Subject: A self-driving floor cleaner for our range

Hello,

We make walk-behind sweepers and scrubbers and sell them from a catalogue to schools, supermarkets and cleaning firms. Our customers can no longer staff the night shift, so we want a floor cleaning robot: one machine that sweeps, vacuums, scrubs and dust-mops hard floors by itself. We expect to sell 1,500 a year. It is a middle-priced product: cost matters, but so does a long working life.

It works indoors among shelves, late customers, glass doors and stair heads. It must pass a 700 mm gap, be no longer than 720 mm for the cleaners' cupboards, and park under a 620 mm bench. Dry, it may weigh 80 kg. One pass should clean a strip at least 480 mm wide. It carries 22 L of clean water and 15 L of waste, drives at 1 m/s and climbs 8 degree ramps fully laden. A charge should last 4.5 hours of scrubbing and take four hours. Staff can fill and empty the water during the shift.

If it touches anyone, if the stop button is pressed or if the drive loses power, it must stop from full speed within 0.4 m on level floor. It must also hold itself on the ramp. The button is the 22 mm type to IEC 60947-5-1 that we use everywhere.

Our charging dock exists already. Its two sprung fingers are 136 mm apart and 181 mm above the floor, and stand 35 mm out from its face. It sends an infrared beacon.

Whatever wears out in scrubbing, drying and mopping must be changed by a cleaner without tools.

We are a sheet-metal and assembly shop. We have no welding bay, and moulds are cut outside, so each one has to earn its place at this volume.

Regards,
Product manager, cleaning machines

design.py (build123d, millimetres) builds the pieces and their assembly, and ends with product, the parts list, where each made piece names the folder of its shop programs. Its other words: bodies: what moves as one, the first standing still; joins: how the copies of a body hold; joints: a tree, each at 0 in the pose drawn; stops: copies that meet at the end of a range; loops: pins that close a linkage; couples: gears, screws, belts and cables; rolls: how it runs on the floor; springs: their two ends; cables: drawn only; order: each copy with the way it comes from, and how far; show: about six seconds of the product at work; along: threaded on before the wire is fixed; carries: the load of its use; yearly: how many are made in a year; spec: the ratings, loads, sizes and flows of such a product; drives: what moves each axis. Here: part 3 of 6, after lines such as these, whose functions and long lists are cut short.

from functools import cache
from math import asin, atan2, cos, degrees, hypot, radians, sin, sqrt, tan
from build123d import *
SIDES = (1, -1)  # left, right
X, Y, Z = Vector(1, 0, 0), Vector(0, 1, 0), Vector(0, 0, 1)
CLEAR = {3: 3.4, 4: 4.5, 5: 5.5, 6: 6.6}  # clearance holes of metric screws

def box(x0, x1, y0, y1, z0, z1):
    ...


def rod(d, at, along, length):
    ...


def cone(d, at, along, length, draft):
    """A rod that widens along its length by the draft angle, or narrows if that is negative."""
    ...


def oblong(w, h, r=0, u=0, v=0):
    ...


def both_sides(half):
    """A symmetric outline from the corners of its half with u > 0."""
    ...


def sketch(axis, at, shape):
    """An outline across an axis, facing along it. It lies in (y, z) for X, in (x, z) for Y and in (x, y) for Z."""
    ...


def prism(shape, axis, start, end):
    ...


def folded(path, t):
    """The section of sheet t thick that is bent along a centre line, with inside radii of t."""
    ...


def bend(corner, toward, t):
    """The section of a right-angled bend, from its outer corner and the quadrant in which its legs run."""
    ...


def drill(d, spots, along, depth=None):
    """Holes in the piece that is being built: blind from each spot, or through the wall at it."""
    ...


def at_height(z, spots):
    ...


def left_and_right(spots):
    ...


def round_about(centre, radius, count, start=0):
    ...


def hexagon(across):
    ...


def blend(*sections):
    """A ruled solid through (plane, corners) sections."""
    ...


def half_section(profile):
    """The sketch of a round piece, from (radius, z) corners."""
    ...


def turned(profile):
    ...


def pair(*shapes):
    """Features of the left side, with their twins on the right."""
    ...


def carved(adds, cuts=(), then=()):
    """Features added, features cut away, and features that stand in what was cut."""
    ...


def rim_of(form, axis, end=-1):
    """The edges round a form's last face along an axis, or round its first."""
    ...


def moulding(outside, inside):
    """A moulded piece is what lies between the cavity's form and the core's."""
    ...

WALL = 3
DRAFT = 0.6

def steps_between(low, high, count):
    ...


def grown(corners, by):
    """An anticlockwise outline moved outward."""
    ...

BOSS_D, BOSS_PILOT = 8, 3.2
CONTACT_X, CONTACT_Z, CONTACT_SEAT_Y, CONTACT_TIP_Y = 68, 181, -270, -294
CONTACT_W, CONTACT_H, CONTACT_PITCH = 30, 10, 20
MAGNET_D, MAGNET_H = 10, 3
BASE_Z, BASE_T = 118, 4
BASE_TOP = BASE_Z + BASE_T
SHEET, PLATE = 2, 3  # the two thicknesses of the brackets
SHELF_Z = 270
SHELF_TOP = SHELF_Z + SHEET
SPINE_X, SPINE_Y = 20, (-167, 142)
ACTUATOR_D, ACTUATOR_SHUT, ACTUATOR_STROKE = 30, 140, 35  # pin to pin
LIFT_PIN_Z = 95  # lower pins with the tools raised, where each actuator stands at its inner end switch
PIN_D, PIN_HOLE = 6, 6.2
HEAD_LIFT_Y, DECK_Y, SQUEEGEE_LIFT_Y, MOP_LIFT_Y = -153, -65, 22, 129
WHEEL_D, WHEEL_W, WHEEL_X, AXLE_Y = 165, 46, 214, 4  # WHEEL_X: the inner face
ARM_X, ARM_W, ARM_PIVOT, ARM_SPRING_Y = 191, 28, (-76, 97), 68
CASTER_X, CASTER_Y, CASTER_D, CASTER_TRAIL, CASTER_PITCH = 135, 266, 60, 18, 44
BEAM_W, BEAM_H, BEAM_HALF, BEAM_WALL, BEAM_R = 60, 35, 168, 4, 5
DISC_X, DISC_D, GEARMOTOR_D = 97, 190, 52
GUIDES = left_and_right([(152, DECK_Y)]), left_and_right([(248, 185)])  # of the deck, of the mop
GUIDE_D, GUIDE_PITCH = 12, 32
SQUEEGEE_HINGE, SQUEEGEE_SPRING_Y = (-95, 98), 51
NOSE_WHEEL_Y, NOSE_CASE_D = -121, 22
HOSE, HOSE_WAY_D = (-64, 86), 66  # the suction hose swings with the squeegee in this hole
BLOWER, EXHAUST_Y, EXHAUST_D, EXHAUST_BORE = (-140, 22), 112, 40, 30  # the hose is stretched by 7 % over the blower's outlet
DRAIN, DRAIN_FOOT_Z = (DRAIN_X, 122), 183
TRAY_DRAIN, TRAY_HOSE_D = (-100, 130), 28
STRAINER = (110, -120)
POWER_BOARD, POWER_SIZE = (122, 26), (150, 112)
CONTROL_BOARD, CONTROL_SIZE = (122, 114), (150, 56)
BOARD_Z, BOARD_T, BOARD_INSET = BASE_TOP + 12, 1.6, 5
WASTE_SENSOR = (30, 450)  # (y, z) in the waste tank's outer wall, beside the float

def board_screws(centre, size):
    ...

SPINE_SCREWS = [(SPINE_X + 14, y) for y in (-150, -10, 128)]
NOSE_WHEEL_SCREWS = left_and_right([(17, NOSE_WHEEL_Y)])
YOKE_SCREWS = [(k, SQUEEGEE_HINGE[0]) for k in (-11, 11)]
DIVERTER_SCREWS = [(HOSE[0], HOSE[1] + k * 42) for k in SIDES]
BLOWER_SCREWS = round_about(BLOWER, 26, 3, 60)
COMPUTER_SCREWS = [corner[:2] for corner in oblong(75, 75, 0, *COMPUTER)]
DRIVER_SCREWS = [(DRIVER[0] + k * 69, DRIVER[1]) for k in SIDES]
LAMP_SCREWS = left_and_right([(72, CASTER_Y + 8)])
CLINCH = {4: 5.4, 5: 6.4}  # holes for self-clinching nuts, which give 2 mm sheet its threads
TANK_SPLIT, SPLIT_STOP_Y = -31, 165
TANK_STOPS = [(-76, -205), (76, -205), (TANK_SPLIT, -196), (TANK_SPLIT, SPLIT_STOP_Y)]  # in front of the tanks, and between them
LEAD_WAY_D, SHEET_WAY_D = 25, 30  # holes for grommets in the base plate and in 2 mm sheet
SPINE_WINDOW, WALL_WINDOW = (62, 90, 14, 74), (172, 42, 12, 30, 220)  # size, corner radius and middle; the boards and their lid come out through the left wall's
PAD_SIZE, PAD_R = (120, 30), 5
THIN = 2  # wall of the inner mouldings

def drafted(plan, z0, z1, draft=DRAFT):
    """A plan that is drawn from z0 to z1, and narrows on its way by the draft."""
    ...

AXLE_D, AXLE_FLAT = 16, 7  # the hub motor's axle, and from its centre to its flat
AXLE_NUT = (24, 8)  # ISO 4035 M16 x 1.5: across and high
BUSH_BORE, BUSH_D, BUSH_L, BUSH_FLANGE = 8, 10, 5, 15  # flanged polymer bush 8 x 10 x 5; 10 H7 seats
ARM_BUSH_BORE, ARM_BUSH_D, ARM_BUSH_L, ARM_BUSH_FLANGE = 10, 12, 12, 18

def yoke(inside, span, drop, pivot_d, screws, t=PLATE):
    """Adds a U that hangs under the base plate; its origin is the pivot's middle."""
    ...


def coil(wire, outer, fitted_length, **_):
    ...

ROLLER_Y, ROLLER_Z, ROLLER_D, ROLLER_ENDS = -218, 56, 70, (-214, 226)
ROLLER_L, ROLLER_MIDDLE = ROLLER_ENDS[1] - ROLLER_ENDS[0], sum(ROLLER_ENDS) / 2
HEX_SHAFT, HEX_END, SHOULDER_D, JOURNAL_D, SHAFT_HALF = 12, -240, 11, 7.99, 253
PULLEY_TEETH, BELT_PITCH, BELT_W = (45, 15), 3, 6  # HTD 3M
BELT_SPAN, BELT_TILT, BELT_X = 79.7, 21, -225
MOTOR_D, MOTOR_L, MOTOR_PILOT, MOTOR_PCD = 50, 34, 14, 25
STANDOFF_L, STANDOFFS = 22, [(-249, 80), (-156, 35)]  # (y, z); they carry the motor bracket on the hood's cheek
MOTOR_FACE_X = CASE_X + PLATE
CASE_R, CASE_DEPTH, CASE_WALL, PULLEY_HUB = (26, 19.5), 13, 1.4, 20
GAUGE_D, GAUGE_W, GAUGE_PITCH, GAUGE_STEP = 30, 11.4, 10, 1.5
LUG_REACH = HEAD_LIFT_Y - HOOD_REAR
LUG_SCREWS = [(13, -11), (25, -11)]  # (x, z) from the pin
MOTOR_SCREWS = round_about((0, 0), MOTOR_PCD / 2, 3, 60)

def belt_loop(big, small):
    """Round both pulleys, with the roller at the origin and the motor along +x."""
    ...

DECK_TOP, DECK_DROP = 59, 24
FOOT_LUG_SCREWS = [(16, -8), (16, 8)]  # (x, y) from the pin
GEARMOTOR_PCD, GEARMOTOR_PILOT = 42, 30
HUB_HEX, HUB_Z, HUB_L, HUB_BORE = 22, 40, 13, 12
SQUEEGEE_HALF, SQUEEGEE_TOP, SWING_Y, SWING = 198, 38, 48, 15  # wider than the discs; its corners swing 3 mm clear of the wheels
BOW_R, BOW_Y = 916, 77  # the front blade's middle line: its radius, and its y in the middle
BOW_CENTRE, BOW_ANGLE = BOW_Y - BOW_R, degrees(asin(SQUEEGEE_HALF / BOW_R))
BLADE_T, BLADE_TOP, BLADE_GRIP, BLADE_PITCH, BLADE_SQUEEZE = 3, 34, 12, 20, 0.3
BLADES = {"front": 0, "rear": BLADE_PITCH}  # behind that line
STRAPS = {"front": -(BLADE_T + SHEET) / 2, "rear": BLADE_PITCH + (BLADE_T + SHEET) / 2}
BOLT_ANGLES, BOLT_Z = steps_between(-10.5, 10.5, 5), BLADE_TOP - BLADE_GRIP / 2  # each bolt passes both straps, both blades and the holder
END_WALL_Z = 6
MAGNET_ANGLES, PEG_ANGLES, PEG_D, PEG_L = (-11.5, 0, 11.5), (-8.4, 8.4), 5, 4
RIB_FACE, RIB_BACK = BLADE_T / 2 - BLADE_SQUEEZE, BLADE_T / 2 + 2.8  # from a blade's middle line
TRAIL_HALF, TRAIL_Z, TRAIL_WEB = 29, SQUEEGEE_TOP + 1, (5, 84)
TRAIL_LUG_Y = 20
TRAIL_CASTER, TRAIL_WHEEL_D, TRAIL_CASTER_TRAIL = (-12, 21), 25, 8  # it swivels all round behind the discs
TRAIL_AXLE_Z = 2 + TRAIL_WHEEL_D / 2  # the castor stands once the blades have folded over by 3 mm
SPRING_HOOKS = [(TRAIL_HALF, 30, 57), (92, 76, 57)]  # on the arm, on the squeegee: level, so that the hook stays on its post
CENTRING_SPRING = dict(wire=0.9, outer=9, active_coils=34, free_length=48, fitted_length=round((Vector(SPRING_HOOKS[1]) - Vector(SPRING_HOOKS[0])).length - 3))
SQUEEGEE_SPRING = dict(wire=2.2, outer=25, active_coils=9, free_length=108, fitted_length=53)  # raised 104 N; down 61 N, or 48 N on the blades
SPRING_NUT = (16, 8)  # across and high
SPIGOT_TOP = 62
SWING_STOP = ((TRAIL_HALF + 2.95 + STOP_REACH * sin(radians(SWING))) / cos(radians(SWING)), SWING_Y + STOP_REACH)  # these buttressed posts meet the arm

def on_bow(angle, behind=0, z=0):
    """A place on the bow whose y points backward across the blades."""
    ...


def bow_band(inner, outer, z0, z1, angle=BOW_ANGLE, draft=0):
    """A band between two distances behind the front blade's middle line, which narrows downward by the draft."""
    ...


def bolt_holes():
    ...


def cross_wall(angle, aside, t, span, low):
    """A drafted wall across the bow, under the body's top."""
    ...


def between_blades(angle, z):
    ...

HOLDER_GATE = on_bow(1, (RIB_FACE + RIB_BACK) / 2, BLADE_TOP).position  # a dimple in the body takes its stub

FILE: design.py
@cache
def squeegee_body_forms():
    """The core forms the top with spigot, tongue and posts, the cavity the pegs and the magnets' pockets."""
    t = SQUEEGEE_TOP - BLADE_TOP
    with BuildPart() as top:
        add(bow_band(-5, BLADE_PITCH + 8, BLADE_TOP, SQUEEGEE_TOP, BOW_ANGLE + 0.26, -DRAFT))
        extrude(sketch("Z", BLADE_TOP, both_sides([(22, SWING_Y - 10, 10), (66, SWING_STOP[1] - 4, 6), (70, 76)])), t, taper=DRAFT)
        add(cone(32.4, (*HOSE, BLADE_TOP), Z, SPIGOT_TOP - BLADE_TOP, -DRAFT))
        add([cone(5, (x, y, SQUEEGEE_TOP - 1), Z, 28, -DRAFT) for x, y, _ in left_and_right(SPRING_HOOKS[1:])])
        add([cone(6, (*at, SQUEEGEE_TOP - 1), Z, 12, -DRAFT) for at in left_and_right([SWING_STOP])])
        add(pair(blend(*((Plane.XY.offset(z), oblong(length, w, 0, SWING_STOP[0] + length / 2, SWING_STOP[1])) for z, length, w in ((SQUEEGEE_TOP - 1, 24, 3.2), (SQUEEGEE_TOP + 10.5, 3.5, 2.9))))))
        extrude(sketch("Z", SQUEEGEE_TOP, oblong(30, 6, 2, 0, BOW_Y)), 0.9)  # the arm presses on this pad, right over the blades
        add(cone(26.4, (*HOSE, SQUEEGEE_TOP), Z, 30, DRAFT), mode=Mode.SUBTRACT)
        add(bow_band(RIB_BACK, BLADE_PITCH - RIB_BACK, BLADE_TOP, SQUEEGEE_TOP, draft=DRAFT) & cone(26.2, (*HOSE, BLADE_TOP), Z, t, DRAFT), mode=Mode.SUBTRACT)  # the throat
        drill(BUSH_D, [(0, SWING_Y, BLADE_TOP)], Z)
        add([cone(PEG_D, between_blades(angle, BLADE_TOP), -Z, PEG_L, -5) for angle in PEG_ANGLES])
    return top.part, Compound([cone(5, HOLDER_GATE, Z, 1, -10), *(rod(MAGNET_D + 0.1, between_blades(angle, BLADE_TOP), Z, MAGNET_H) for angle in MAGNET_ANGLES)])


def make_squeegee_body():
    return moulding(*squeegee_body_forms())


@cache
def blade_holder_forms():
    """Two ribs that the blades are clamped on, with walls at the bolts and at the ends, and bridges for magnets and pegs."""
    low, span = BLADE_TOP - BLADE_GRIP, BLADE_PITCH - 2 * BLADE_T
    with BuildPart() as outside:
        add([bow_band(a, b, low, BLADE_TOP, BOW_ANGLE + 0.1, DRAFT) for a, b in ((RIB_FACE, RIB_BACK), (BLADE_PITCH - RIB_BACK, BLADE_PITCH - RIB_FACE))])
        add([cross_wall(angle, k * 4.5, 2.4, span, low) for angle in BOLT_ANGLES for k in SIDES])
        add([cross_wall(s * BOW_ANGLE, -s * 2, 3, BLADE_PITCH + BLADE_T + 2 * SHEET, END_WALL_Z) for s in SIDES])
        add([cross_wall(angle, 0, MAGNET_D + 4, span, BLADE_TOP - 4.5) for angle in MAGNET_ANGLES + PEG_ANGLES])
    pins = [rod(d, between_blades(angle, BLADE_TOP + 1), -Z, depth + 1) for d, depth, angles in ((MAGNET_D + 0.1, MAGNET_H, MAGNET_ANGLES), (PEG_D + 0.3, 5, PEG_ANGLES)) for angle in angles]
    return outside.part, Compound(pins)


def make_blade_holder():
    return carved([moulding(*blade_holder_forms())], bolt_holes())


NOTCH_ANGLES, NOTCH_W, NOTCH_H = steps_between(-10, 10, 5), 4, 5  # they let the water in under the front blade


def clamped_strip(behind, t, low):
    """A blade or a strap, with the bolts' holes."""
    return carved([bow_band(behind - t / 2, behind + t / 2, low, BLADE_TOP)], bolt_holes())


def make_front_blade():
    with BuildPart() as part:
        add(clamped_strip(BLADES["front"], BLADE_T, 0))
        with Locations(*(on_bow(angle, 0, NOTCH_H / 2) for angle in NOTCH_ANGLES)):
            Box(NOTCH_W, 2 * BLADE_T, NOTCH_H, mode=Mode.SUBTRACT)
    return part.part


def make_rear_blade():
    return clamped_strip(BLADES["rear"], BLADE_T, 0)


def make_front_strap():
    return clamped_strip(STRAPS["front"], SHEET, BLADE_TOP - BLADE_GRIP)


def make_rear_strap():
    return clamped_strip(STRAPS["rear"], SHEET, BLADE_TOP - BLADE_GRIP)


def make_squeegee_arm():
    """A channel that straddles the deck's actuator."""
    (y, z), x, web, root = SQUEEGEE_HINGE, TRAIL_HALF - PLATE / 2, TRAIL_WEB, TRAIL_Z + 2 * PLATE
    cheek = [(web[0], root), (web[1], root), (web[1], 54, 5), (30, 66, 20), (8, 72, 20), (-50, 102, 20), (y - 9, z + 9, 8), (y - 9, z - 9, 8), (-62, 76, 20), (-10, 65, 10), (web[0], 52)]
    with BuildPart() as part:
        extrude(sketch("Y", web[0], folded([(x, root), (x, TRAIL_Z + PLATE / 2), (-x, TRAIL_Z + PLATE / 2), (-x, root)], PLATE)), web[1] - web[0])
        for s in SIDES:
            extrude(sketch("X", s * x - PLATE / 2, cheek), PLATE)
        drill(6, left_and_right([(x, y, z)]), X)
        drill(3.5, left_and_right(SPRING_HOOKS[:1]), X)
        drill(6, at_height(TRAIL_Z, [(0, SWING_Y), TRAIL_CASTER]), Z)
        drill(4, [(u, TRAIL_LUG_Y + v, TRAIL_Z) for u, v in FOOT_LUG_SCREWS], Z)
    return part.part


YOKE_HALF = TRAIL_HALF + 1.5  # a bush's flange and end play


def make_squeegee_yoke():
    with BuildPart() as part:
        yoke(2 * YOKE_HALF, (-14, 13), BASE_Z - SQUEEGEE_HINGE[1], BUSH_D, [(x, 0) for x, _ in YOKE_SCREWS], BASE_T)
    return part.part


def make_spring_nut():
    """Locks the squeegee's pivot screw and centres its spring."""
    with BuildPart() as part:
        extrude(sketch("Z", 0, hexagon(SPRING_NUT[0])), SPRING_NUT[1])
        drill(6, [(0, 0, 0)], Z, SPRING_NUT[1])
    return part.part


def make_squeegee_spring():
    return coil(**SQUEEGEE_SPRING)


def make_centring_spring():
    return coil(**CENTRING_SPRING)


# ---------------------------------------------------------------- dust mop
MOP_HALF, MOP_FRONT, MOP_REAR, MOP_WAIST = 275, 146, 234, 213
MOP_Z, CARRIER_Z, MOP_RAISE = 3, 15, 20
MOP_PIN_Z = LIFT_PIN_Z - MOP_RAISE
CARRIER_TAPER = 4  # the carrier's ends close in like the side panels, between which it rises


def mop_outline(inset, front, taper=0):
    return both_sides([(MOP_HALF - inset, front), (MOP_HALF - inset - taper, MOP_REAR - inset, 8), (212, MOP_REAR - inset, 8), (192, MOP_WAIST - inset, 8)])


def make_mop_carrier():
    y, half, root = MOP_LIFT_Y + LUG_REACH, MOP_HALF - 6, CARRIER_Z + 2 * SHEET
    with BuildPart() as part:
        extrude(sketch("Z", CARRIER_Z, mop_outline(6, y + 2 * SHEET, CARRIER_TAPER)), SHEET)
        extrude(sketch("X", -half, bend((y, CARRIER_Z), (1, 1), SHEET)), 2 * half)
        extrude(sketch("Y", y, both_sides([(half, root), (half, 31, 4), (120, 31, 30), (40, MOP_PIN_Z - 3, 10)])), SHEET)
        drill(CLEAR[6], at_height(CARRIER_Z, GUIDES[1]), Z)
        drill(CLINCH[4], [(-x, y, MOP_PIN_Z + z) for x, z in LUG_SCREWS], Y)
    return part.part


# ---------------------------------------------------------------- tanks and suction
# Rotomoulded sizes stray by 1 %: the tanks stand 4 mm and more clear of all steel, between foam pads and rubber buffers.
TANK_Z, TANK_TOP, TANK_CROWN, TANK_WALL, TANK_EDGE = SHELF_TOP + 9, 497, 521, 5, 11
TANK_X, TANK_FRONT, TANK_REAR, TANK_GAP = 218, -194, 280, 8
CROWN_Y, STEP_Y, STEP_Z = (-154, 112), 205, 466  # both tanks rise under the lid's dome; the waste tank steps down under the stop button
FLOOR_FLAT, FLOOR_FALL = (-15, 165), 2  # the waste tank's floor falls by this angle from both ends to a flat between these y
SUMP_D, SUMP_Z = 58, TANK_Z - 5  # and the drain lies in a sump in that flat, with its grommet's lip below the floor
GROMMET_HOLE, PIPE_D, PIPE_WALL = 44, 32, 2
HATCH = [(-172, -116, 54), (-62, -116, 54), (-62, 94, 20), (-172, 94, 20)]  # an arm goes in ahead of the float; float and basket pull out through it
FILLER, FILLER_D = (95, -68), 110  # over the strainer, and wide enough for a hand
DISH_DEPTH, DISH_R, GUTTER_W = 8, 66, 30  # the filler lies in a dish, which overflows between the tanks into the drip tray
FILLER_Z = TANK_CROWN - DISH_DEPTH
# The waste sensor is covered at 455. The 15 g ball seats at a level of 487, or at 469 if 20 L/s draw it shut; the blower's speed then stops the pump too.
LEVEL_SPOTS, LEVEL_HOLE = [(20, TANK_REAR, TANK_Z + 24), (-TANK_X, *WASTE_SENSOR)], 16  # clean tank empty, waste tank full
INLET_PIPE, VACUUM_PIPE = (248, 475), (214, 493)  # from and to z
ELBOW_SOCKET, ELBOW_RISE, ELBOW_REACH = 16, 19, 40  # from the pipe's end: down to the socket's mouth, up to the spigot's axis; out to the spigot's end
DRAIN_PIPE, DRAIN_PIPE_D = (DRAIN[1] + 20, 332), 25  # from and to y
BEAD_DEPTH = 8


def beaded(x, *beads):
    """Upright beads that stiffen a tank's long wall, each as its y and the way that it goes along x."""
    onward = 1 if beads[-1][0] > beads[0][0] else -1
    return [(x + way * deep, y + onward * along, 18) for y, way in beads for along, deep in ((-27, 0), (-10, BEAD_DEPTH), (10, BEAD_DEPTH), (27, 0))]


CLEAN_X, WASTE_X = TANK_SPLIT + TANK_GAP / 2, TANK_SPLIT - TANK_GAP / 2
SPLIT_BEADS = (-125, -12, HOSE[1], SPLIT_STOP_Y)  # they face each other, but beside the inlet pipe one lies in the other
TANK_PLANS = {
    "clean": [(CLEAN_X, TANK_FRONT, 18), (116, TANK_FRONT, 25), (TANK_X, -52, 25), *beaded(TANK_X, (-12, -1), (72, -1)), (TANK_X, 232, 25), (163, TANK_REAR, 25), (CLEAN_X, TANK_REAR, 18), *beaded(CLEAN_X, *((y, 1) for y in SPLIT_BEADS[::-1]))],
    "waste": [(-116, TANK_FRONT, 25), (WASTE_X, TANK_FRONT, 18), *beaded(WASTE_X, *((y, 1 if y == HOSE[1] else -1) for y in SPLIT_BEADS)), (WASTE_X, TANK_REAR, 18), (-163, TANK_REAR, 25), (-TANK_X, 232, 25),
              *beaded(-TANK_X, (175, 1), (72, 1), (-12, 1)), (-TANK_X, -52, 25)],
}


def waste_floor(y):
    return TANK_Z + max(FLOOR_FLAT[0] - y, y - FLOOR_FLAT[1], 0) * tan(radians(FLOOR_FALL))


def dish(radius, z, rise, wall=0):
    """A round dish with sides at 45 degrees; with wall, its inside, or if that is negative, its underside."""
    foot = radius - wall * tan(radians(22.5))
    return turned([(0, z + wall), (foot, z + wall, 6 - wall), (foot + rise - wall, z + rise), (0, z + rise)])


def filler_dish(wall=0):
    """The dish and its gutter, with sides at 45 degrees."""
    (x, y), z, rise = FILLER, FILLER_Z - wall, DISH_DEPTH + wall + 2
    wider = wall * tan(radians(22.5))
    gutter = [(y + k * (GUTTER_W / 2 + wider + up), z + up, 0 if up else 8 + wall) for k, up in ((-1, rise), (-1, 0), (1, 0), (1, rise))]
    return dish(DISH_R, FILLER_Z, DISH_DEPTH + 2, -wall).translate((x, y, 0)).fuse(prism(gutter, "X", CLEAN_X - 1, x))


def tank_form(tank, wall=0):
    rise, front, rear, r = TANK_CROWN - TANK_TOP, TANK_FRONT - 10, TANK_REAR + 10, 20
    floor, tail = [(front, TANK_Z), (rear, TANK_Z)], [(rear, TANK_TOP)]
    if tank == "waste":
        floor = [(front, waste_floor(front)), *((y, TANK_Z, 300) for y in FLOOR_FLAT), (rear, waste_floor(rear))]
        tail = [(rear, STEP_Z), (STEP_Y, STEP_Z, r), (STEP_Y - (TANK_TOP - STEP_Z), TANK_TOP, r)]
    side = [*floor, *tail, (CROWN_Y[1] + rise, TANK_TOP, r), (CROWN_Y[1], TANK_CROWN, r), (CROWN_Y[0], TANK_CROWN, r), (front, TANK_CROWN + (front - CROWN_Y[0]) / 2)]
    with BuildPart() as form:
        extrude(sketch("Z", TANK_Z, grown(TANK_PLANS[tank], -wall)), TANK_CROWN - TANK_Z)
        extrude(sketch("X", -TANK_X, grown(side, -wall)), 2 * TANK_X, mode=Mode.INTERSECT)
        walls = [face for face in form.faces() if abs(face.normal_at().Z) < 1e-6]
        fillet([edge for edge in form.edges() if sum(edge in face.edges() for face in walls) == 1], TANK_EDGE - wall)
        if tank == "waste":
            add(dish(SUMP_D / 2, SUMP_Z, TANK_EDGE + 8, wall).translate((*DRAIN, 0)) & prism(grown(TANK_PLANS[tank], -wall), "Z", SUMP_Z, TANK_TOP))
        else:
            add(filler_dish(wall), mode=Mode.SUBTRACT)
    return form.part


def make_clean_tank():
    with BuildPart() as part:
        add(tank_form("clean"))
        add(tank_form("clean", TANK_WALL), mode=Mode.SUBTRACT)
        drill(FILLER_D, [(*FILLER, FILLER_Z)], -Z, TANK_WALL)
        drill(GROMMET_HOLE, [(*STRAINER, TANK_Z)], Z, TANK_WALL)
        drill(LEVEL_HOLE, LEVEL_SPOTS[:1], -Y, TANK_WALL)
    return part.part

WASTE_PORTS = [*at_height(TANK_Z, [HOSE, BLOWER]), (*DRAIN, SUMP_Z)]


def make_waste_tank():
    with BuildPart() as part:
        add(tank_form("waste"))
        add(tank_form("waste", TANK_WALL), mode=Mode.SUBTRACT)
        extrude(sketch("Z", TANK_CROWN, HATCH), -TANK_WALL, mode=Mode.SUBTRACT)
        drill(GROMMET_HOLE, WASTE_PORTS, Z, TANK_WALL + 1)
        drill(LEVEL_HOLE, LEVEL_SPOTS[1:], X, TANK_WALL)
    return part.part


TRAY_PLAN = both_sides([(119, -218, 10), (222, -82, 20), (222, 236, 20), (168, 286, 20)])
TRAY_RIM, TRAY_COLLAR, TRAY_SPOUT = SHELF_TOP + 14, TANK_Z - 2, (25, SHELF_Z - 20)  # heights; the spout's diameter and its end
TANK_LANDS, LAND_SIZE = [(110, -62), (100, 200), (-120, -90), (-120, 225)], (100, 24)
TRAY_BLISTERS = left_and_right(SPINE_SCREWS) + COMPUTER_SCREWS + DRIVER_SCREWS + DIVERTER_SCREWS  # over the screws in the shelf


def tank_land(x, y, wall=0):
    """A tank stands on two of these; with wall, the hollow beneath."""
    top = lambda v: (waste_floor(v) if x < TANK_SPLIT else TANK_Z) - wall
    cap = prism([(y - 20, SHELF_Z), (y + 20, SHELF_Z), (y + 20, top(y + 20)), (y - 20, top(y - 20))], "X", x - 60, x + 60)
    return drafted(grown(oblong(*LAND_SIZE, 6, x, y), -wall), SHELF_Z, TANK_Z + 6, 3) & cap


@cache
def drip_tray_forms():
    """Lies on the shelf under both tanks, and leads what is spilt down a hose to the floor. Each opening has a collar."""
    floor, (spout_d, spout_z) = SHELF_TOP + THIN, TRAY_SPOUT
    ways = [(58, HOSE), (58, BLOWER), (58, STRAINER), (SUMP_D + 13, DRAIN)]
    with BuildPart() as outside:
        add(drafted(TRAY_PLAN, SHELF_TOP, TRAY_RIM, -1))
        add(cone(spout_d, (*TRAY_DRAIN, spout_z), Z, SHELF_TOP - spout_z, DRAFT))
        add([tank_land(*at, THIN) for at in TANK_LANDS], mode=Mode.SUBTRACT)
        add([cone(12, (*at, SHELF_TOP), Z, 3.4, -10) for at in TRAY_BLISTERS], mode=Mode.SUBTRACT)
        add([cone(d, (*at, SHELF_TOP), Z, TRAY_COLLAR - SHELF_TOP, -1) for d, at in ways], mode=Mode.SUBTRACT)
        drill(CLEAR[5], at_height(SHELF_TOP, TANK_STOPS), Z, THIN)  # the rubber buffers shut these holes
    with BuildPart() as inside:
        add(drafted(grown(TRAY_PLAN, -THIN), floor, TRAY_RIM + 1, -1))
        add([tank_land(*at) for at in TANK_LANDS], mode=Mode.SUBTRACT)
        add([cone(12 + 2 * THIN, (*at, SHELF_TOP), Z, 3.4 + THIN, -10) for at in TRAY_BLISTERS], mode=Mode.SUBTRACT)
        add([cone(d + 2 * THIN, (*at, SHELF_TOP), Z, TRAY_COLLAR - SHELF_TOP, -1) for d, at in ways], mode=Mode.SUBTRACT)
        add(cone(spout_d - 2 * THIN, (*TRAY_DRAIN, spout_z - 1), Z, floor - spout_z + 2, DRAFT))
    return outside.part, inside.part


def make_drip_tray():
    return moulding(*drip_tray_forms())


BASKET_PLAN, BASKET_Z = oblong(62, 50, 6, HOSE[0] - 57, HOSE[1] - 1), (427, 513)
ELBOW_Z = INLET_PIPE[1] + ELBOW_RISE


def basket_slide(reach=10):
    """The side core for the seat on the elbow's spigot."""
    return rod(PIPE_D - 0.1, (BASKET_PLAN[1][0] - 5, HOSE[1], ELBOW_Z), X, reach)


def basket_form(plan, top, low):
    """The slotted wall leans 3.5 degrees, since the mould shuts on it."""
    floor = grown(plan, (low - top) * tan(radians(DRAFT)))
    floor[2:] = [(x, plan[2][1] + (low - top) * tan(radians(3.5)), r) for x, _, r in floor[2:]]
    return blend((Plane.XY.offset(top), plan), (Plane.XY.offset(low), floor))


@cache
def debris_basket_forms():
    """The inlet's jet ends on its closed walls. Its slots keep hair and litter back, and let the air out on the side away from the float."""
    (low, top), (x0, y0, _), (x1, y1, _) = BASKET_Z, BASKET_PLAN[0], BASKET_PLAN[2]
    with BuildPart() as outside:
        add(basket_form(BASKET_PLAN, top, low))
        for x in steps_between(x0 + 11, x1 - 13, 6):
            extrude(sketch("Y", y0 + 14, [(x - 2.1, low), (x + 2.1, low), (x + 1.4, top - 12), (x - 1.4, top - 12)]), y1 - y0, mode=Mode.SUBTRACT)
    room = [(x - 1.5 * (x > x0 + 20), y, r) for x, y, r in grown(BASKET_PLAN, -THIN)]  # the wall round the spigot is thicker
    return outside.part, basket_form(room, top + 1, low + THIN)


def make_debris_basket():
    return carved([moulding(*debris_basket_forms())], [basket_slide()])


TANK_PAD = 30


def make_tank_pad():
    with BuildPart() as part:
        extrude(sketch("Z", 0, oblong(TANK_PAD, TANK_PAD, PAD_R)), TANK_GAP)
    return part.part


def plug_forms(d, flange, wall, depth):
    """A dished plug with a flange at z = 0 and a grip across its hollow."""
    r, lean = d / 2, depth * tan(radians(1))
    outside = turned([(0, -depth), (r - lean - 1, -depth), (r - lean, 1 - depth), (r, 0), (r + flange, 0), (r + flange + 0.05, wall), (0, wall)])
    with BuildPart() as inside:
        revolve(half_section([(0, wall - depth), (r - lean - wall, wall - depth, 1.5), (r - wall, wall + 1), (0, wall + 1)]), Axis.Z)
        extrude(sketch("X", -r, [(-1.4, -depth), (1.4, -depth), (1, wall - 1, 0.9), (-1, wall - 1, 0.9)]), d, mode=Mode.SUBTRACT)
    return outside, inside.part


GASKET_T, GASKET_W = 3, 8  # closed-cell foam; full suction squeezes it by a third
GASKET_HOLE = grown(HATCH, 0.5)  # clears the radius under the cover's flange
COVER_WALL, COVER_DEPTH, COVER_TAB = 2.5, 8, 9


@cache
def tank_cover_forms():
    """A dished plug with a flange at z = 0; the ribs across its hollow stiffen it against the suction, and are its grips."""
    plug = grown(HATCH, -0.8)
    with BuildPart() as outside:
        add(drafted(plug, 0, -COVER_DEPTH, 3))
        fillet(rim_of(outside, Axis.Z, 0), 1.5 * COVER_WALL)
        extrude(sketch("Z", 0, grown(HATCH, GASKET_W + 0.5)), COVER_WALL)
        fillet(outside.faces().filter_by_position(Axis.Z, 0, 0).first.inner_wires()[0].edges(), COVER_WALL / 2)
        add(drafted(oblong(THIN, 16, 0, BASKET_PLAN[0][0] - THIN, HOSE[1] - 10), -COVER_DEPTH, -COVER_DEPTH - COVER_TAB, 2))  # keeps the basket on its spigot
    with BuildPart() as inside:
        add(drafted(grown(plug, -COVER_WALL), COVER_WALL + 1, COVER_WALL - COVER_DEPTH, 3))
        for y in steps_between(HATCH[0][1], HATCH[2][1], 6)[1:-1]:
            extrude(sketch("X", HATCH[0][0], [(y - 1.2, -COVER_DEPTH), (y + 1.2, -COVER_DEPTH), (y + 0.9, COVER_WALL - 0.5, 0.8), (y - 0.9, COVER_WALL - 0.5, 0.8)]), HATCH[1][0] - HATCH[0][0], mode=Mode.SUBTRACT)
        fillet(inside.edges().group_by(Axis.Z)[0], COVER_WALL / 2)
    return outside.part, inside.part


def filler_cap_forms():
    """Its vent lets air in as the pump draws the water off."""
    outside, inside = plug_forms(FILLER_D + 2, 6, 2.5, 14)
    return carved([outside], [rod(2, (0, 18, -15), Z, 5)]), inside


def make_tank_cover():
    return moulding(*tank_cover_forms())


def make_filler_cap():
    return moulding(*filler_cap_forms())


def make_cover_gasket():
    with BuildPart() as part:
        extrude(sketch("Z", 0, grown(HATCH, GASKET_W)), GASKET_T)
        extrude(sketch("Z", 0, GASKET_HOLE), GASKET_T, mode=Mode.SUBTRACT)
    return part.part


def pipe(ends):
    return coil(PIPE_WALL, PIPE_D, ends[1] - ends[0])


def make_inlet_pipe():
    return pipe(INLET_PIPE)


def make_vacuum_pipe():
    return pipe(VACUUM_PIPE)


def make_drain_pipe():
    """Leads out through the rear cover, far enough to take a 25 mm hose."""
    return coil(PIPE_WALL, DRAIN_PIPE_D, DRAIN_PIPE[1] - DRAIN_PIPE[0])


# The blower lies between two O-rings in a split housing; heights are from the base plate.
FAN_CASE_D, FAN_CASE_Z, FAN_CASE_H, RING = 100, 54, 40, (90, 5)
RING_SQUEEZED, COVER_T = 4.2, 4.5
SPLIT_H, HOUSING_TOP = 74, FAN_CASE_Z + FAN_CASE_H + RING_SQUEEZED
EAR_R, EAR_TURN = 60, 45
EARS = round_about((0, 0), EAR_R, 4, EAR_TURN)
HORN_END = 70  # the blower's outlet points backward, between the housing's halves


def ears(z):
    return [prism(oblong(22, 13, 6, EAR_R - 4, 0), "Z", z, z + WALL).rotate(Axis.Z, EAR_TURN + 90 * k) for k in range(4)]


def horn_way():
    return rod(PIPE_D + 2, (0, 40, SPLIT_H), Y, 20)


@cache
def blower_base_forms():
    step, r = FAN_CASE_Z - RING_SQUEEZED, FAN_CASE_D / 2 + 0.2
    vent = blend((Plane.XY.offset(-1), oblong(14, 24, 0, 36, 0)), (Plane.XY.offset(34), oblong(11, 20, 0, 36.5, 0)))  # the motor's cooling air and its lead leave here
    with BuildPart() as outside:
        revolve(half_section([(0, 0), (37, 0, 4), (38, step - WALL, 1), (r + WALL, step - WALL, 4), (r + WALL + 0.5, SPLIT_H), (0, SPLIT_H)]), Axis.Z)
        add(ears(SPLIT_H - WALL) + [cone(BOSS_D, (*at, SPLIT_H - 12), Z, 10, DRAFT) for at in EARS])
        drill(34, [(0, 0, 0)], Z)
        add([vent.rotate(Axis.Z, 120 * k) for k in range(3)], mode=Mode.SUBTRACT)
        drill(CLEAR[4], [(x - BLOWER[0], y - BLOWER[1], 0) for x, y in BLOWER_SCREWS], Z)
        add([cone(BOSS_PILOT - 0.1, (*at, SPLIT_H), -Z, 12, DRAFT) for at in EARS], mode=Mode.SUBTRACT)
    return outside.part, carved([turned([(0, WALL), (34, WALL, 1), (35, step, 4), (r, step, 1), (r + 0.5, SPLIT_H + 1), (0, SPLIT_H + 1)]), horn_way()])


def make_blower_base():
    return moulding(*blower_base_forms())


@cache
def blower_cover_forms():
    r = FAN_CASE_D / 2 + 0.2
    with BuildPart() as outside:
        revolve(half_section([(0, SPLIT_H), (r + WALL + 0.5, SPLIT_H), (r + WALL, HOUSING_TOP + COVER_T, 4), (0, HOUSING_TOP + COVER_T)]), Axis.Z)
        add(ears(SPLIT_H))
        add(cone(GROMMET_HOLE, (0, 0, HOUSING_TOP - 1), Z, COVER_T + 2, 1), mode=Mode.SUBTRACT)
        drill(CLEAR[4], at_height(SPLIT_H, EARS), Z)
    with BuildPart() as inside:
        revolve(half_section([(0, SPLIT_H - 1), (r + 0.5, SPLIT_H - 1), (r, HOUSING_TOP, 1), (0, HOUSING_TOP)]), Axis.Z)
        add(horn_way())
    return outside.part, inside.part


def make_blower_cover():
    return moulding(*blower_cover_forms())


# ---------------------------------------------------------------- charging contacts and boards
CONTACT_L, CONTACT_R, CONTACT_THREAD = CONTACT_SEAT_Y - CONTACT_TIP_Y, 2.5, 8
CONTACT_OUTLINE = [(-CONTACT_W / 2, 0), (-CONTACT_W / 2, -CONTACT_L, CONTACT_R), (CONTACT_W / 2, -CONTACT_L, CONTACT_R), (CONTACT_W / 2, 0)]


def make_charging_contact():
    with BuildPart() as part:
        extrude(sketch("Z", -CONTACT_H / 2, CONTACT_OUTLINE), CONTACT_H)
        drill(3, [(k * CONTACT_PITCH / 2, 0, 0) for k in SIDES], -Y, CONTACT_THREAD)
        drill(4, [(0, 0, 0)], -Y, CONTACT_THREAD)
    return part.part


POWER_SOCKETS = {  # from the board's middle
    "roller motor": (-52, -48), "right gearmotor": (-28, -48), "diverter": (-8, -48), "left gearmotor": (16, -48), "water valve": (40, -48), "pump": (52, -48),
    "head actuator": (-68, -32), "deck actuator": (-68, -12), "squeegee actuator": (-68, 8), "mop actuator": (-68, 28),
    "blower": (-55, 48), "blower signals": (-43, 48), "wheel driver": (-28, 48), "control board": (-8, 48), "charging contacts": (60, 32),
    "from contactor": (8, 48), "to contactor": (22, 48), "battery plus": (36, 48), "battery minus": (52, 48),
    "front LEDs": (68, -40), "lidar": (68, -28), "computer": (68, -16), "tail LEDs": (68, -4), "main switch": (68, 8), "UV lamp": (68, 20),
    "drain valve": (-44, 32), "stop button": (-28, 32), "contactor coil": (-12, 32), "wheel enable": (-8, 40),
}
CONTROL_SOCKETS = {
    **{name: (-56 + 12 * k, -20) for k, name in enumerate(("right speaker", "right door sensor", "right nose sensor", "wheel driver", "power board", "dock sensor", "computer", "left nose sensor", "left door sensor", "left speaker"))},
    **{name: (-56 + 16 * k, 20) for k, name in enumerate(("right side sonar", "right front sonar", "waste level", "right rear sonar", "left rear sonar", "clean level", "left front sonar", "left side sonar"))},
    "safety edge": (68, 0),
}


def bare_board(size):
    with BuildPart() as part:
        extrude(sketch("Z", 0, oblong(*size, 3)), BOARD_T)
        drill(3.2, at_height(0, board_screws((0, 0), size)), Z)
    return part.part


def make_power_board():
    return bare_board(POWER_SIZE)


def make_control_board():
    return bare_board(CONTROL_SIZE)


# ---------------------------------------------------------------- standard parts
HEADS = {"ISO7380": {4: (7.6, 2.2, 2.5), 5: (9.5, 2.75, 3), 6: (10.5, 3.3, 4)}, "ISO4762": {3: (5.5, 3, 2.5), 4: (7, 4, 3)}, "TAPPING": {4.2: (8, 3.4, 2.6)}}  # across, high, drive
SCREWS = {
    **{f"Button screw M{d}x{length}": ("ISO7380", d, length) for d, lengths in ((4, (6, 8, 35)), (5, (8, 12, 30)), (6, (12, 16, 25))) for length in lengths},
    **{f"Cap screw M{d}x{length}": ("ISO4762", d, length) for d, lengths in ((3, (6, 8, 16)), (4, (8, 12, 25))) for length in lengths},
    "Tapping screw": ("TAPPING", 4.2, 13),
}
# Shoulder and thread; each shoulder is longer than what turns on it. The hangers leave no room for a nut.
SHOULDERS = {"Short shoulder screw": (6, 4), "Long shoulder screw": (16, 4), "Pivot screw": (6, 11), "Axle screw": (12, 11)}
LOCK_NUTS = {5: (8, 4.7, 7.5, 6.2), 6: (10, 5.2, 9.4, 7)}  # ISO 7040: across and height of the hexagon, and of the collar
WASHER_T, WAVE_T = 1.2, 0.5


@cache
def make_screw(name):
    kind, d, length = SCREWS[name]
    across, high, drive = HEADS[kind][d]
    head = [(across / 2, high - 0.3), (across / 2 - 0.3, high)] if kind == "ISO4762" else [(across / 2, 0.2 * high), (0.4 * across, 0.65 * high), (0.24 * across, high)]
    tip = [(0.4, -length), (d / 2, 0.8 * d - length)] if kind == "TAPPING" else [(0.38 * d, -length), (d / 2, 0.12 * d - length)]
    return carved([turned([(0, -length), *tip, (d / 2, 0), (across / 2, 0), *head, (0, high)])], [prism(hexagon(drive), "Z", 0.45 * high, high)])


@cache
def make_shoulder_screw(name):
    shoulder, thread = SHOULDERS[name]
    end = -shoulder
    return carved([turned([(0, end - thread), (3, end - thread), (3, end), (3.98, end), (3.98, 0), (6.5, 0), (6.5, 3.5), (6, 4), (0, 4)])], [prism(hexagon(4), "Z", 1.5, 4)])


def ring(outer, inner, z0, z1):
    return turned([(inner / 2, z0), (outer / 2, z0), (outer / 2, z1), (inner / 2, z1)])


def along_z(d, z0, z1, x=0, y=0):
    return rod(d, (x, y, z0), Z, z1 - z0)


def make_bush():
    return carved([ring(BUSH_FLANGE, BUSH_BORE + 0.04, 0, 1), ring(BUSH_D + 0.03, BUSH_BORE + 0.04, 1, BUSH_L)])


def make_arm_bush():
    return carved([ring(ARM_BUSH_FLANGE, ARM_BUSH_BORE + 0.02, 0, 1), ring(ARM_BUSH_D + 0.04, ARM_BUSH_BORE + 0.02, 1, ARM_BUSH_L)])


@cache
def make_clip(groove, across, t):
    return carved([ring(across, groove, 0, t)], [prism([(0.3 * groove, -0.41 * groove), (across, -0.6 * groove), (across, 0.6 * groove), (0.3 * groove, 0.41 * groove)], "Z", -1, 2)])


def make_axle_nut():
    return carved([prism(hexagon(AXLE_NUT[0]), "Z", 0, AXLE_NUT[1])], [along_z(AXLE_D, 0, AXLE_NUT[1])])


def make_knurled_nut():
    return carved([ring(8, 4, 0, 5.2), ring(16, 4, 5.2, 9.2)])


def make_wave_washer():
    return carved([ring(8, 4.3, 0, WAVE_T)])


def make_bearing_inner():
    return carved([ring(12.5, 8, 0, 7)])


def make_bearing_outer():
    return carved([ring(22, 12.6, 0, 7)])


def make_magnet():
    return carved([along_z(MAGNET_D, 0, MAGNET_H)])


def make_o_ring():
    return carved([Solid.make_torus((RING[0] + RING[1]) / 2, RING[1] / 2)])


POST_H = BOARD_Z - BASE_TOP


def make_board_post():
    return carved([prism(hexagon(5.5), "Z", 0, POST_H), along_z(3, -BASE_T, 0)], [along_z(3, POST_H - 7, POST_H)])


TERMINAL_H, LUG_T = 10, 0.8


def hexagon_spacer(length):
    return carved([prism(hexagon(7), "Z", 0, length), along_z(4, -6, 0)], [along_z(4, length - 6.5, length)])


def make_terminal_post():
    return hexagon_spacer(TERMINAL_H)


def make_standoff():
    return hexagon_spacer(STANDOFF_L)


def make_cable_lug():
    return carved([along_z(8.6, 0, LUG_T), box(0, 8, -2, 2, 0, LUG_T), rod(4.4, (7, 0, 2.2), X, 7)], [along_z(4.3, 0, LUG_T)])


def make_linear_bushing():
    flange = prism([(-21, -6, 4), (0, -15, 14), (21, -6, 4), (21, 6, 4), (0, 15, 14), (-21, 6, 4)], "Z", 0, 6)
    return carved([flange, along_z(21, 6, 57)], [along_z(GUIDE_D + 0.04, 0, 57), *(along_z(CLEAR[4], 0, 6, k * GUIDE_PITCH / 2) for k in SIDES)])


def make_lock_nut(d):
    across, high, collar, top = LOCK_NUTS[d]
    return carved([prism(hexagon(across), "Z", 0, high), along_z(collar, high, top)], [along_z(d, 0, top)])


def make_clinch_nut(d):
    return carved([ring({4: 7.9, 5: 8.7}[d], d, 0, 2), ring(CLINCH[d], d, -0.9, 0)])


def lining(w, h, r, t):
    """Soft edging for an opening in sheet that lies from z = 0 to t; its narrow lip is pushed through."""
    band = lambda by, z0, z1: prism(oblong(w + 2 * by, h + 2 * by, r + by), "Z", z0, z1) if 2 * r < h else along_z(w + 2 * by, z0, z1)
    return carved([band(0.9, -1.5, 0), band(0.35, 0, t), band(1.5, t, t + 1.5)], [band(-2.5, -2, t + 2)])


def make_lead_grommet():
    return lining(LEAD_WAY_D, LEAD_WAY_D, LEAD_WAY_D / 2, BASE_T)


def make_sheet_grommet():
    return lining(SHEET_WAY_D, SHEET_WAY_D, SHEET_WAY_D / 2, SHEET)


def make_spine_edging():
    return lining(*SPINE_WINDOW[:3], SHEET)


def make_wall_edging():
    return lining(*WALL_WINDOW[:3], SHEET)


def make_tank_stop():
    return carved([turned([(0, -8), (2.5, -8), (2.5, 0), (10, 0), (10, 40, 2), (0, 40)])])


def make_washer():
    return carved([ring(15, 5.3, 0, WASHER_T)])


def make_grommet():
    return carved([turned([(15.55, -2.5), (26, -2.5), (26, 0), (22.5, 0), (22.5, TANK_WALL), (25, TANK_WALL), (24, TANK_WALL + 1.5), (15.55, TANK_WALL + 1.5)])])


# ---------------------------------------------------------------- bought units: running gear
RIM_D, WHEEL_FACE, WHEEL_GROOVES = 132, 41, 24
WHEEL_SCREWS = round_about((0, 0), 57, 5, 2)
AXLE_SEAT, AXLE_THREAD = WHEEL_X - ARM_X + ARM_W / 2, 11  # from the wheel to the arm's inner face, and on from there
AXLE_L = AXLE_SEAT + AXLE_THREAD


def make_hub_stator():
    """The brake lies inside it; the nut draws its collar against the arm."""
    collar = ARM_W - AXLE_SEAT
    return carved([along_z(AXLE_D - 0.04, -AXLE_L, 32), along_z(100, 8, 30), along_z(22, collar, 0.8)], [box(AXLE_FLAT, 9, -9, 9, -AXLE_L, collar), along_z(9, -AXLE_L, 20)])


def make_hub_rotor():
    shell = turned([(8.05, 1), (60, 1), (62, 0), (RIM_D / 2, 0), (RIM_D / 2, 44.5), (63.5, 44.5), (62, WHEEL_FACE), (51, WHEEL_FACE), (42, 45.5, 20), (0, 46.5), (0, 32.2), (8.05, 32.2), (8.05, 31), (51, 31), (51, 7), (8.05, 7)])
    return carved([shell], [along_z(4, WHEEL_FACE - 10, WHEEL_FACE, *at) for at in WHEEL_SCREWS])


def make_tyre():
    r = WHEEL_D / 2
    return carved([turned([(RIM_D / 2, 0), (r, 0, 4), (r, WHEEL_W, 4), (RIM_D / 2, WHEEL_W)])], [box(r - 2.5, r + 1, -1.3, 1.3, -1, WHEEL_W + 1).rotate(Axis.Z, (k + 0.5) * 360 / WHEEL_GROOVES) for k in range(WHEEL_GROOVES)])


CASTER_H = BASE_Z - BEAM_H


def make_caster_plate():
    plate = prism(oblong(58, 58, 6), "Z", CASTER_H - 2.5, CASTER_H)
    return carved([plate, along_z(40, 76, CASTER_H - 1), along_z(10, 69, 77), along_z(16, 68, 70.9)], [along_z(CLEAR[5], 80, 84, *at[:2]) for at in oblong(CASTER_PITCH, CASTER_PITCH)])


def make_caster_fork():
    leg = [(-15, 72), (CASTER_TRAIL - 9, CASTER_D / 2 - 8, 7), (CASTER_TRAIL + 9, CASTER_D / 2 - 8, 7), (15, 72)]
    return carved([ring(42, 10.1, 71, 75.95), *pair(prism(leg, "X", 12, 14.5)), rod(8, (-13, CASTER_TRAIL, CASTER_D / 2), X, 26)])


def make_caster_wheel():
    return carved([turned([(4.05, -11.8), (9, -11.8), (10, -8), (21, -8), (22, -11), (CASTER_D / 2, -11, 4), (CASTER_D / 2, 11, 4), (22, 11), (21, 8), (10, 8), (9, 11.8), (4.05, 11.8)])])


# The nose wheel hangs just clear of the floor and catches the robot in a hard stop; its spring gives way at the foot of a ramp
NOSE_WHEEL_D, NOSE_GAP, NOSE_TRAVEL, NOSE_FLANGE = 50, 3, 16, 4
NOSE_AXLE = Vector(0, NOSE_WHEEL_Y - 7, NOSE_GAP + NOSE_WHEEL_D / 2)
NOSE_CROWN = NOSE_GAP + NOSE_WHEEL_D + 6


def make_nose_case():
    low = NOSE_CROWN + NOSE_TRAVEL + 1
    body = [along_z(NOSE_CASE_D, low, 168), prism(oblong(46, NOSE_CASE_D, 4), "Z", BASE_Z - NOSE_FLANGE, BASE_Z)]
    return carved(body, [prism(hexagon(12.1), "Z", low, 110), along_z(18.1, 106, 110 + NOSE_TRAVEL), *(along_z(CLEAR[5], BASE_Z - NOSE_FLANGE, BASE_Z, x) for x, _ in NOSE_WHEEL_SCREWS)])


def make_nose_plunger():
    y, z = NOSE_AXLE.Y - NOSE_WHEEL_Y, NOSE_AXLE.Z
    leg = [(y - 7, z - 7, 6), (y + 7, z - 7, 6), (8, NOSE_CROWN), (-10, NOSE_CROWN)]
    return carved([box(-10, 10, -10, 8, NOSE_CROWN - 4, NOSE_CROWN), *pair(prism(leg, "X", 7.5, 10)), rod(8, (-9, y, z), X, 18), prism(hexagon(12), "Z", NOSE_CROWN - 1, 107), along_z(18, 106, 110)])


def plain_wheel(d, w, bore):
    return carved([turned([(bore / 2, -w / 2), (d / 2, -w / 2, 2.5), (d / 2, w / 2, 2.5), (bore / 2, w / 2)])])


def make_nose_wheel():
    return plain_wheel(NOSE_WHEEL_D, 14, 8.1)


def make_gauge_wheel():
    return plain_wheel(GAUGE_D, GAUGE_W, 8.1)


def make_trail_stem():
    """The squeegee's castor hangs from the origin."""
    return carved([along_z(6, 0, 11), prism(hexagon(13), "Z", -4, 0), along_z(6, -9, -4), along_z(9, -9.5, -8.1)])


def make_trail_fork():
    z = TRAIL_AXLE_Z - TRAIL_Z
    leg = [(-7, -7), (TRAIL_CASTER_TRAIL - 5, z - 5, 4), (TRAIL_CASTER_TRAIL + 5, z - 5, 4), (7, -7)]
    return carved([ring(22, 6.1, -8, -4.05), *pair(prism(leg, "X", 6, 7.5)), rod(4, (-7, TRAIL_CASTER_TRAIL, z), X, 14)])


def make_trail_wheel():
    return plain_wheel(TRAIL_WHEEL_D, 11.4, 4.1)


def make_actuator_case():
    """Hangs from its upper pin at the origin."""
    top = 100 - ACTUATOR_SHUT
    body = [rod(13, (0.2 - SPINE_X, 0, 0), X, 2 * SPINE_X - 0.4), along_z(12, -10, 0), turned([(0, -108), (10, -108), (ACTUATOR_D / 2, -103), (ACTUATOR_D / 2, -9, 3), (0, -9)])]
    return carved(body, [rod(PIN_D + 0.05, (-30, 0, 0), X, 60), along_z(12.1, -109, top), along_z(20.2, top - 4 - ACTUATOR_STROKE, top)])


def make_actuator_rod():
    """Its fork's pin lies at the origin."""
    fork = prism([(-6, 21), (-6, -6, 6), (6, -6, 6), (6, 21)], "X", -7, 7)
    slot = prism(both_sides([(3.3, -6.5), (1.8, -5), (1.8, 18)]), "Y", -7, 7)
    return carved([fork, along_z(12, 20, 100), along_z(20, 96, 100)], [slot, rod(PIN_D + 0.05, (-8, 0, 0), X, 16)])


# ---------------------------------------------------------------- bought units: cleaning tools
TUFT_ROWS, TUFTS, TUFT = 2, 36, 2.6  # on each shell
PULLEY_HALF, BRUSH_CORE, BRUSH_L = 4.7, 36, ROLLER_L / 2
SHELL_GAP = 0.4  # between two shells, so that their screws draw them tight on the shaft
SHELL_SEAT, SHELL_BOLTS = 4, [(12, z) for z in (16, BRUSH_L - 16)]  # (x, z); the other shell's threads lie opposite


def roller_brush(hand):
    """One of the two shells that clamp on each half of the shaft, so that a brush is changed from the front with the litter box off. Its rows wind back from the middle."""
    tufts = []
    for row in range(TUFT_ROWS):
        for k in range(TUFTS):
            z = 1.5 + (BRUSH_L - 3) * k / (TUFTS - 1)
            tufts.append(box(16, ROLLER_D / 2, -TUFT / 2, TUFT / 2, z - TUFT / 2, z + TUFT / 2).rotate(Axis.Z, 180 / TUFT_ROWS * (row + 0.5 + hand * 0.88 * (k / (TUFTS - 1) - 0.5))))
    holes = [hole for x, z in SHELL_BOLTS for hole in (rod(CLEAR[4], (x, 0, z), Y, SHELL_SEAT), rod(7.5, (x, SHELL_SEAT, z), Y, 14), rod(4, (-x, 0, z), Y, 9))]
    return carved([along_z(BRUSH_CORE, 0, BRUSH_L).fuse(*tufts)], [box(-20, 20, -20, SHELL_GAP / 2, 0, BRUSH_L), prism(hexagon(HEX_SHAFT), "Z", 0, BRUSH_L), *holes])


def make_left_brush():
    return roller_brush(1)


def make_right_brush():
    return roller_brush(-1)


def pulley_radius(teeth):
    return teeth * BELT_PITCH / radians(360) - 0.38


def pulley(teeth, bore, hub=()):
    r, half = pulley_radius(teeth), BELT_W / 2 + 0.5
    toothed = along_z(2 * r, -half, half).cut(*(along_z(1.8, -half, half, *at) for at in round_about((0, 0), r - 0.3, teeth)))
    return carved([toothed, along_z(2 * r + 4, half, PULLEY_HALF), along_z(2 * r + 4, -PULLEY_HALF, -half), *hub], [bore])


HUB_SCREW = 11.5  # outward from the belt's middle


def make_roller_pulley():
    """The brushes end on its hub, whose set screw bears on the hexagon outside the case."""
    ends = BELT_X - ROLLER_ENDS[0], BELT_X - HEX_END
    return pulley(PULLEY_TEETH[0], prism(hexagon(HEX_SHAFT + 0.05), "Z", *ends) + rod(3, (0, 0, HUB_SCREW), Y, PULLEY_HUB), [along_z(PULLEY_HUB, *ends)])


def make_motor_pulley():
    return pulley(PULLEY_TEETH[1], along_z(5.02, -8, 8) + rod(3, (0, 0, 0), X, 9))


SHAFT_FLAT, SET_SCREW_L = 2, 4  # the set screw bears on the motor shaft's flat


def make_set_screw():
    return carved([turned([(0, -SET_SCREW_L), (1.15, -SET_SCREW_L), (1.5, 0.36 - SET_SCREW_L), (1.5, 0), (0, 0)])], [prism(hexagon(1.5), "Z", -1.56, 0)])


def make_belt():
    """Lies about the roller's axis, with the motor along +x."""
    loops = [prism(belt_loop(*(pulley_radius(teeth) + out for teeth in PULLEY_TEETH)), "Z", -BELT_W / 2, BELT_W / 2) for out in (1.5, 0)]
    return carved(loops[:1], loops[1:])


def make_roller_motor():
    return carved([along_z(MOTOR_D, -MOTOR_L, 0), along_z(MOTOR_PILOT, 0, 2)], [*(along_z(3, -6, 0, *at) for at in MOTOR_SCREWS), along_z(5.1, -8, 2), along_z(44.5, -26, -8)])


def make_roller_rotor():
    pulley_z = MOTOR_FACE_X - BELT_X
    return carved([along_z(5, -9, pulley_z + PULLEY_HALF), along_z(44, -25.9, -8.1)], [box(SHAFT_FLAT, 3, -3, 3, pulley_z - PULLEY_HALF, 30)])


GEARMOTOR_L = 120


def make_gearmotor():
    holes = [along_z(5, 0, 9, *at) for at in round_about((0, 0), GEARMOTOR_PCD / 2, 4, 45)]
    return carved([along_z(GEARMOTOR_PILOT, -2.5, 0), along_z(GEARMOTOR_D, 0, 48), along_z(GEARMOTOR_D - 2, 48, GEARMOTOR_L)], [*holes, along_z(15.1, -3, 14), along_z(30.2, 14, 30)])


def make_gearmotor_shaft():
    end, collar = HUB_Z + 0.5 - DECK_TOP, HUB_Z + HUB_L - DECK_TOP
    return carved([along_z(HUB_BORE - 0.03, end, collar), along_z(15, collar, 15), along_z(30, 14.1, 29.9), box(4, 7.5, -1.98, 1.98, end + 1, collar - 1)], [along_z(5, end, end + 12)])


BRISTLE = 14  # a disc is 22 mm high: pulled off its hub, it slides out forward under the raised head, which stands 24 mm off the floor


def make_scrub_disc():
    """Its origin lies on the floor of its hexagon socket; water runs from the trough through its holes."""
    plate = turned([(8, -2), (DISC_D / 2, -2), (DISC_D / 2, 4), (DISC_D / 2 - 6, 6), (54, 6), (52, 1), (40, 1), (38, 6), (8, 6)])
    tufts = [prism(oblong(8, 8, 0, radius, 0), "Z", -2 - BRISTLE, -1).rotate(Axis.Z, 360 * k / count) for radius, count in ((90, 36), (75, 30), (60, 24)) for k in range(count)]
    return carved([plate.fuse(*tufts)], [prism(hexagon(HUB_HEX + 0.2), "Z", 0, 13), *(along_z(6, -4, 5, *at) for at in round_about((0, 0), 46, 6))])


def make_nozzle():
    return carved([along_z(6, -4, 0), prism(hexagon(10), "Z", 0, 5), along_z(5.5, 5, 16)], [along_z(2.5, -4, 16)])


def make_mop_cloth():
    """A pad of microfibre loops, turned up in front of its carrier."""
    pad = prism(mop_outline(5, MOP_FRONT - 3), "Z", MOP_Z, CARRIER_Z)
    hem = box(5 - MOP_HALF, MOP_HALF - 5, MOP_FRONT - 3, MOP_LIFT_Y + LUG_REACH, CARRIER_Z - 1, 29)
    spots = [(MOP_HALF - 6, y, 0) for y in range(MOP_FRONT, MOP_REAR - 8, 6)] + [(x, MOP_FRONT - 2, -90) for x in range(150, MOP_HALF - 5, 6)] + [(x, MOP_REAR - 6, 90) for x in range(218, MOP_HALF - 10, 6)]
    loops = [box(-1, 6, -1.7, 1.7, -1.7, 1.7).rotate(Axis.Z, turn + 14 * ((k + level) % 3 - 1)).translate((x, y, MOP_Z + 2.2 + 6.8 * level + k % 2)) for k, (x, y, turn) in enumerate(spots) for level in range(4 if turn < 0 else 2)]
    return carved([pad.fuse(hem, *pair(*loops))], [along_z(13, MOP_Z + 6, CARRIER_Z, *at) for at in GUIDES[1]])


def make_uv_lamp():
    return carved([prism(oblong(160, 32, 4), "Z", -3, 0), prism(oblong(128, 28, 4), "Z", -14, -3)], [prism(oblong(116, 16, 3), "Z", -14, -13), *(along_z(CLEAR[4], -3, 0, x, 0) for x, _ in LAMP_SCREWS)])


# ---------------------------------------------------------------- bought units: air and water
def make_blower():
    top = FAN_CASE_Z + FAN_CASE_H
    body = [along_z(FAN_CASE_D, FAN_CASE_Z, top), along_z(56, 16, FAN_CASE_Z), rod(PIPE_D, (0, 0, SPLIT_H), Y, HORN_END)]
    return carved(body, [along_z(40, top - 8, top), along_z(88, top - 26, top - 6), rod(PIPE_D - 3, (0, 30, SPLIT_H), Y, HORN_END)])


def make_exhaust_hose():
    """Leads the wet air down through the base plate, out under the robot."""
    reach, r, start, end = EXHAUST_Y - BLOWER[1], 22, HORN_END - 14, -16
    forms = []
    for d in (EXHAUST_D, EXHAUST_BORE):
        knee = Solid.revolve(Face(Wire.make_circle(d / 2, Plane((0, reach - r, SPLIT_H), z_dir=Y))), 90, Axis((0, reach - r, SPLIT_H - r), -X))
        forms.append(carved([rod(d, (0, start, SPLIT_H), Y, reach - r - start), knee, along_z(d, end, SPLIT_H - r, 0, reach)]))
    return moulding(*forms)

def make_pipe_elbow():
    """Its socket goes down over a pipe that ends at the origin; its spigot points along +x."""
    r, forms = ELBOW_RISE - 2, []
    for d in (PIPE_D, PIPE_D - 2 * PIPE_WALL):
        knee = Solid.revolve(Face(Wire.make_circle(d / 2, Plane.XY.offset(2))), 90, Axis((r, 0, 2), Y))
        forms.append(carved([along_z(d, 0, 2), knee, rod(d, (r, 0, ELBOW_RISE), X, ELBOW_REACH - r)]))
    return carved([forms[0], along_z(PIPE_D + 6, -ELBOW_SOCKET, 2)], [forms[1], along_z(PIPE_D + 0.2, -ELBOW_SOCKET, 0)])


DIVERTER_Z, DIVERTER_END = 222, 44  # its ports' axes cross here, and its spigots end so far from there


def make_diverter():
    """Hangs under the shelf, and joins the waste tank to the squeegee below or to the head in front."""
    top, low = SHELF_Z - DIVERTER_Z, -DIVERTER_END
    body = [along_z(40, -22, top), prism(oblong(28, 96, 8), "Z", top - 8, top), along_z(PIPE_D, low, 0), rod(PIPE_D, (0, 0, 0), -Y, DIVERTER_END), prism(oblong(34, 42, 4, 0, 35), "Z", -18, 26)]
    ways = [along_z(PIPE_D - 2 * PIPE_WALL, low, top), along_z(PIPE_D + 0.1, INLET_PIPE[0] - DIVERTER_Z - 2, top), rod(PIPE_D - 2 * PIPE_WALL, (0, -17, 0), -Y, DIVERTER_END)]
    return carved(body, [*ways, *(along_z(4, top - 8, top, 0, y - HOSE[1]) for _, y in DIVERTER_SCREWS)])


FLOAT_REACH, BALL_D, CAGE_D, CAGE_L = 50, 34, 42, 71


def cage_windows():
    """They face forward, away from the inlet."""
    return [box(10, 32, -6, 6, 9 - CAGE_L, -5).rotate(Axis.Z, -60 * k) for k in range(3)]


def make_float_cage():
    """Its socket's lip seal grips the pipe's end at the origin, and pulls off for rinsing; the rising ball shuts the seat over the cage."""
    head = prism(oblong(FLOAT_REACH + CAGE_D, CAGE_D, 20.9, FLOAT_REACH / 2, 0), "Z", 0, 17)
    ways = [along_z(PIPE_D - 0.2, -20, 0), along_z(26, 0, 4), along_z(26, 0, 4, FLOAT_REACH), prism(oblong(FLOAT_REACH + 38, 38, 18.9, FLOAT_REACH / 2, 0), "Z", 2, 15), along_z(BALL_D + 3, 3 - CAGE_L, 0, FLOAT_REACH)]
    return carved([head, along_z(38, -20, 0), along_z(CAGE_D, -CAGE_L, 0, FLOAT_REACH)], [*ways, *(window.translate((FLOAT_REACH, 0, 0)) for window in cage_windows())])


def make_air_filter():
    return carved([ring(58, CAGE_D - 0.6, 2 - CAGE_L, -1)], cage_windows())


def make_float_ball():
    return carved([Solid.make_sphere(BALL_D / 2)])


def make_strainer():
    return carved([turned([(0, 26), (14, 26), (16, 6.5), (16, -2.5), (20, -2.5), (20, -6), (11, -8), (11, -26), (4.2, -26), (4.2, -38), (2.8, -38), (2.8, 0), (12, 4), (12, 23), (0, 23)])], [box(-20, 20, -3, 3, 9, 21), box(-3, 3, -20, 20, 9, 21)])
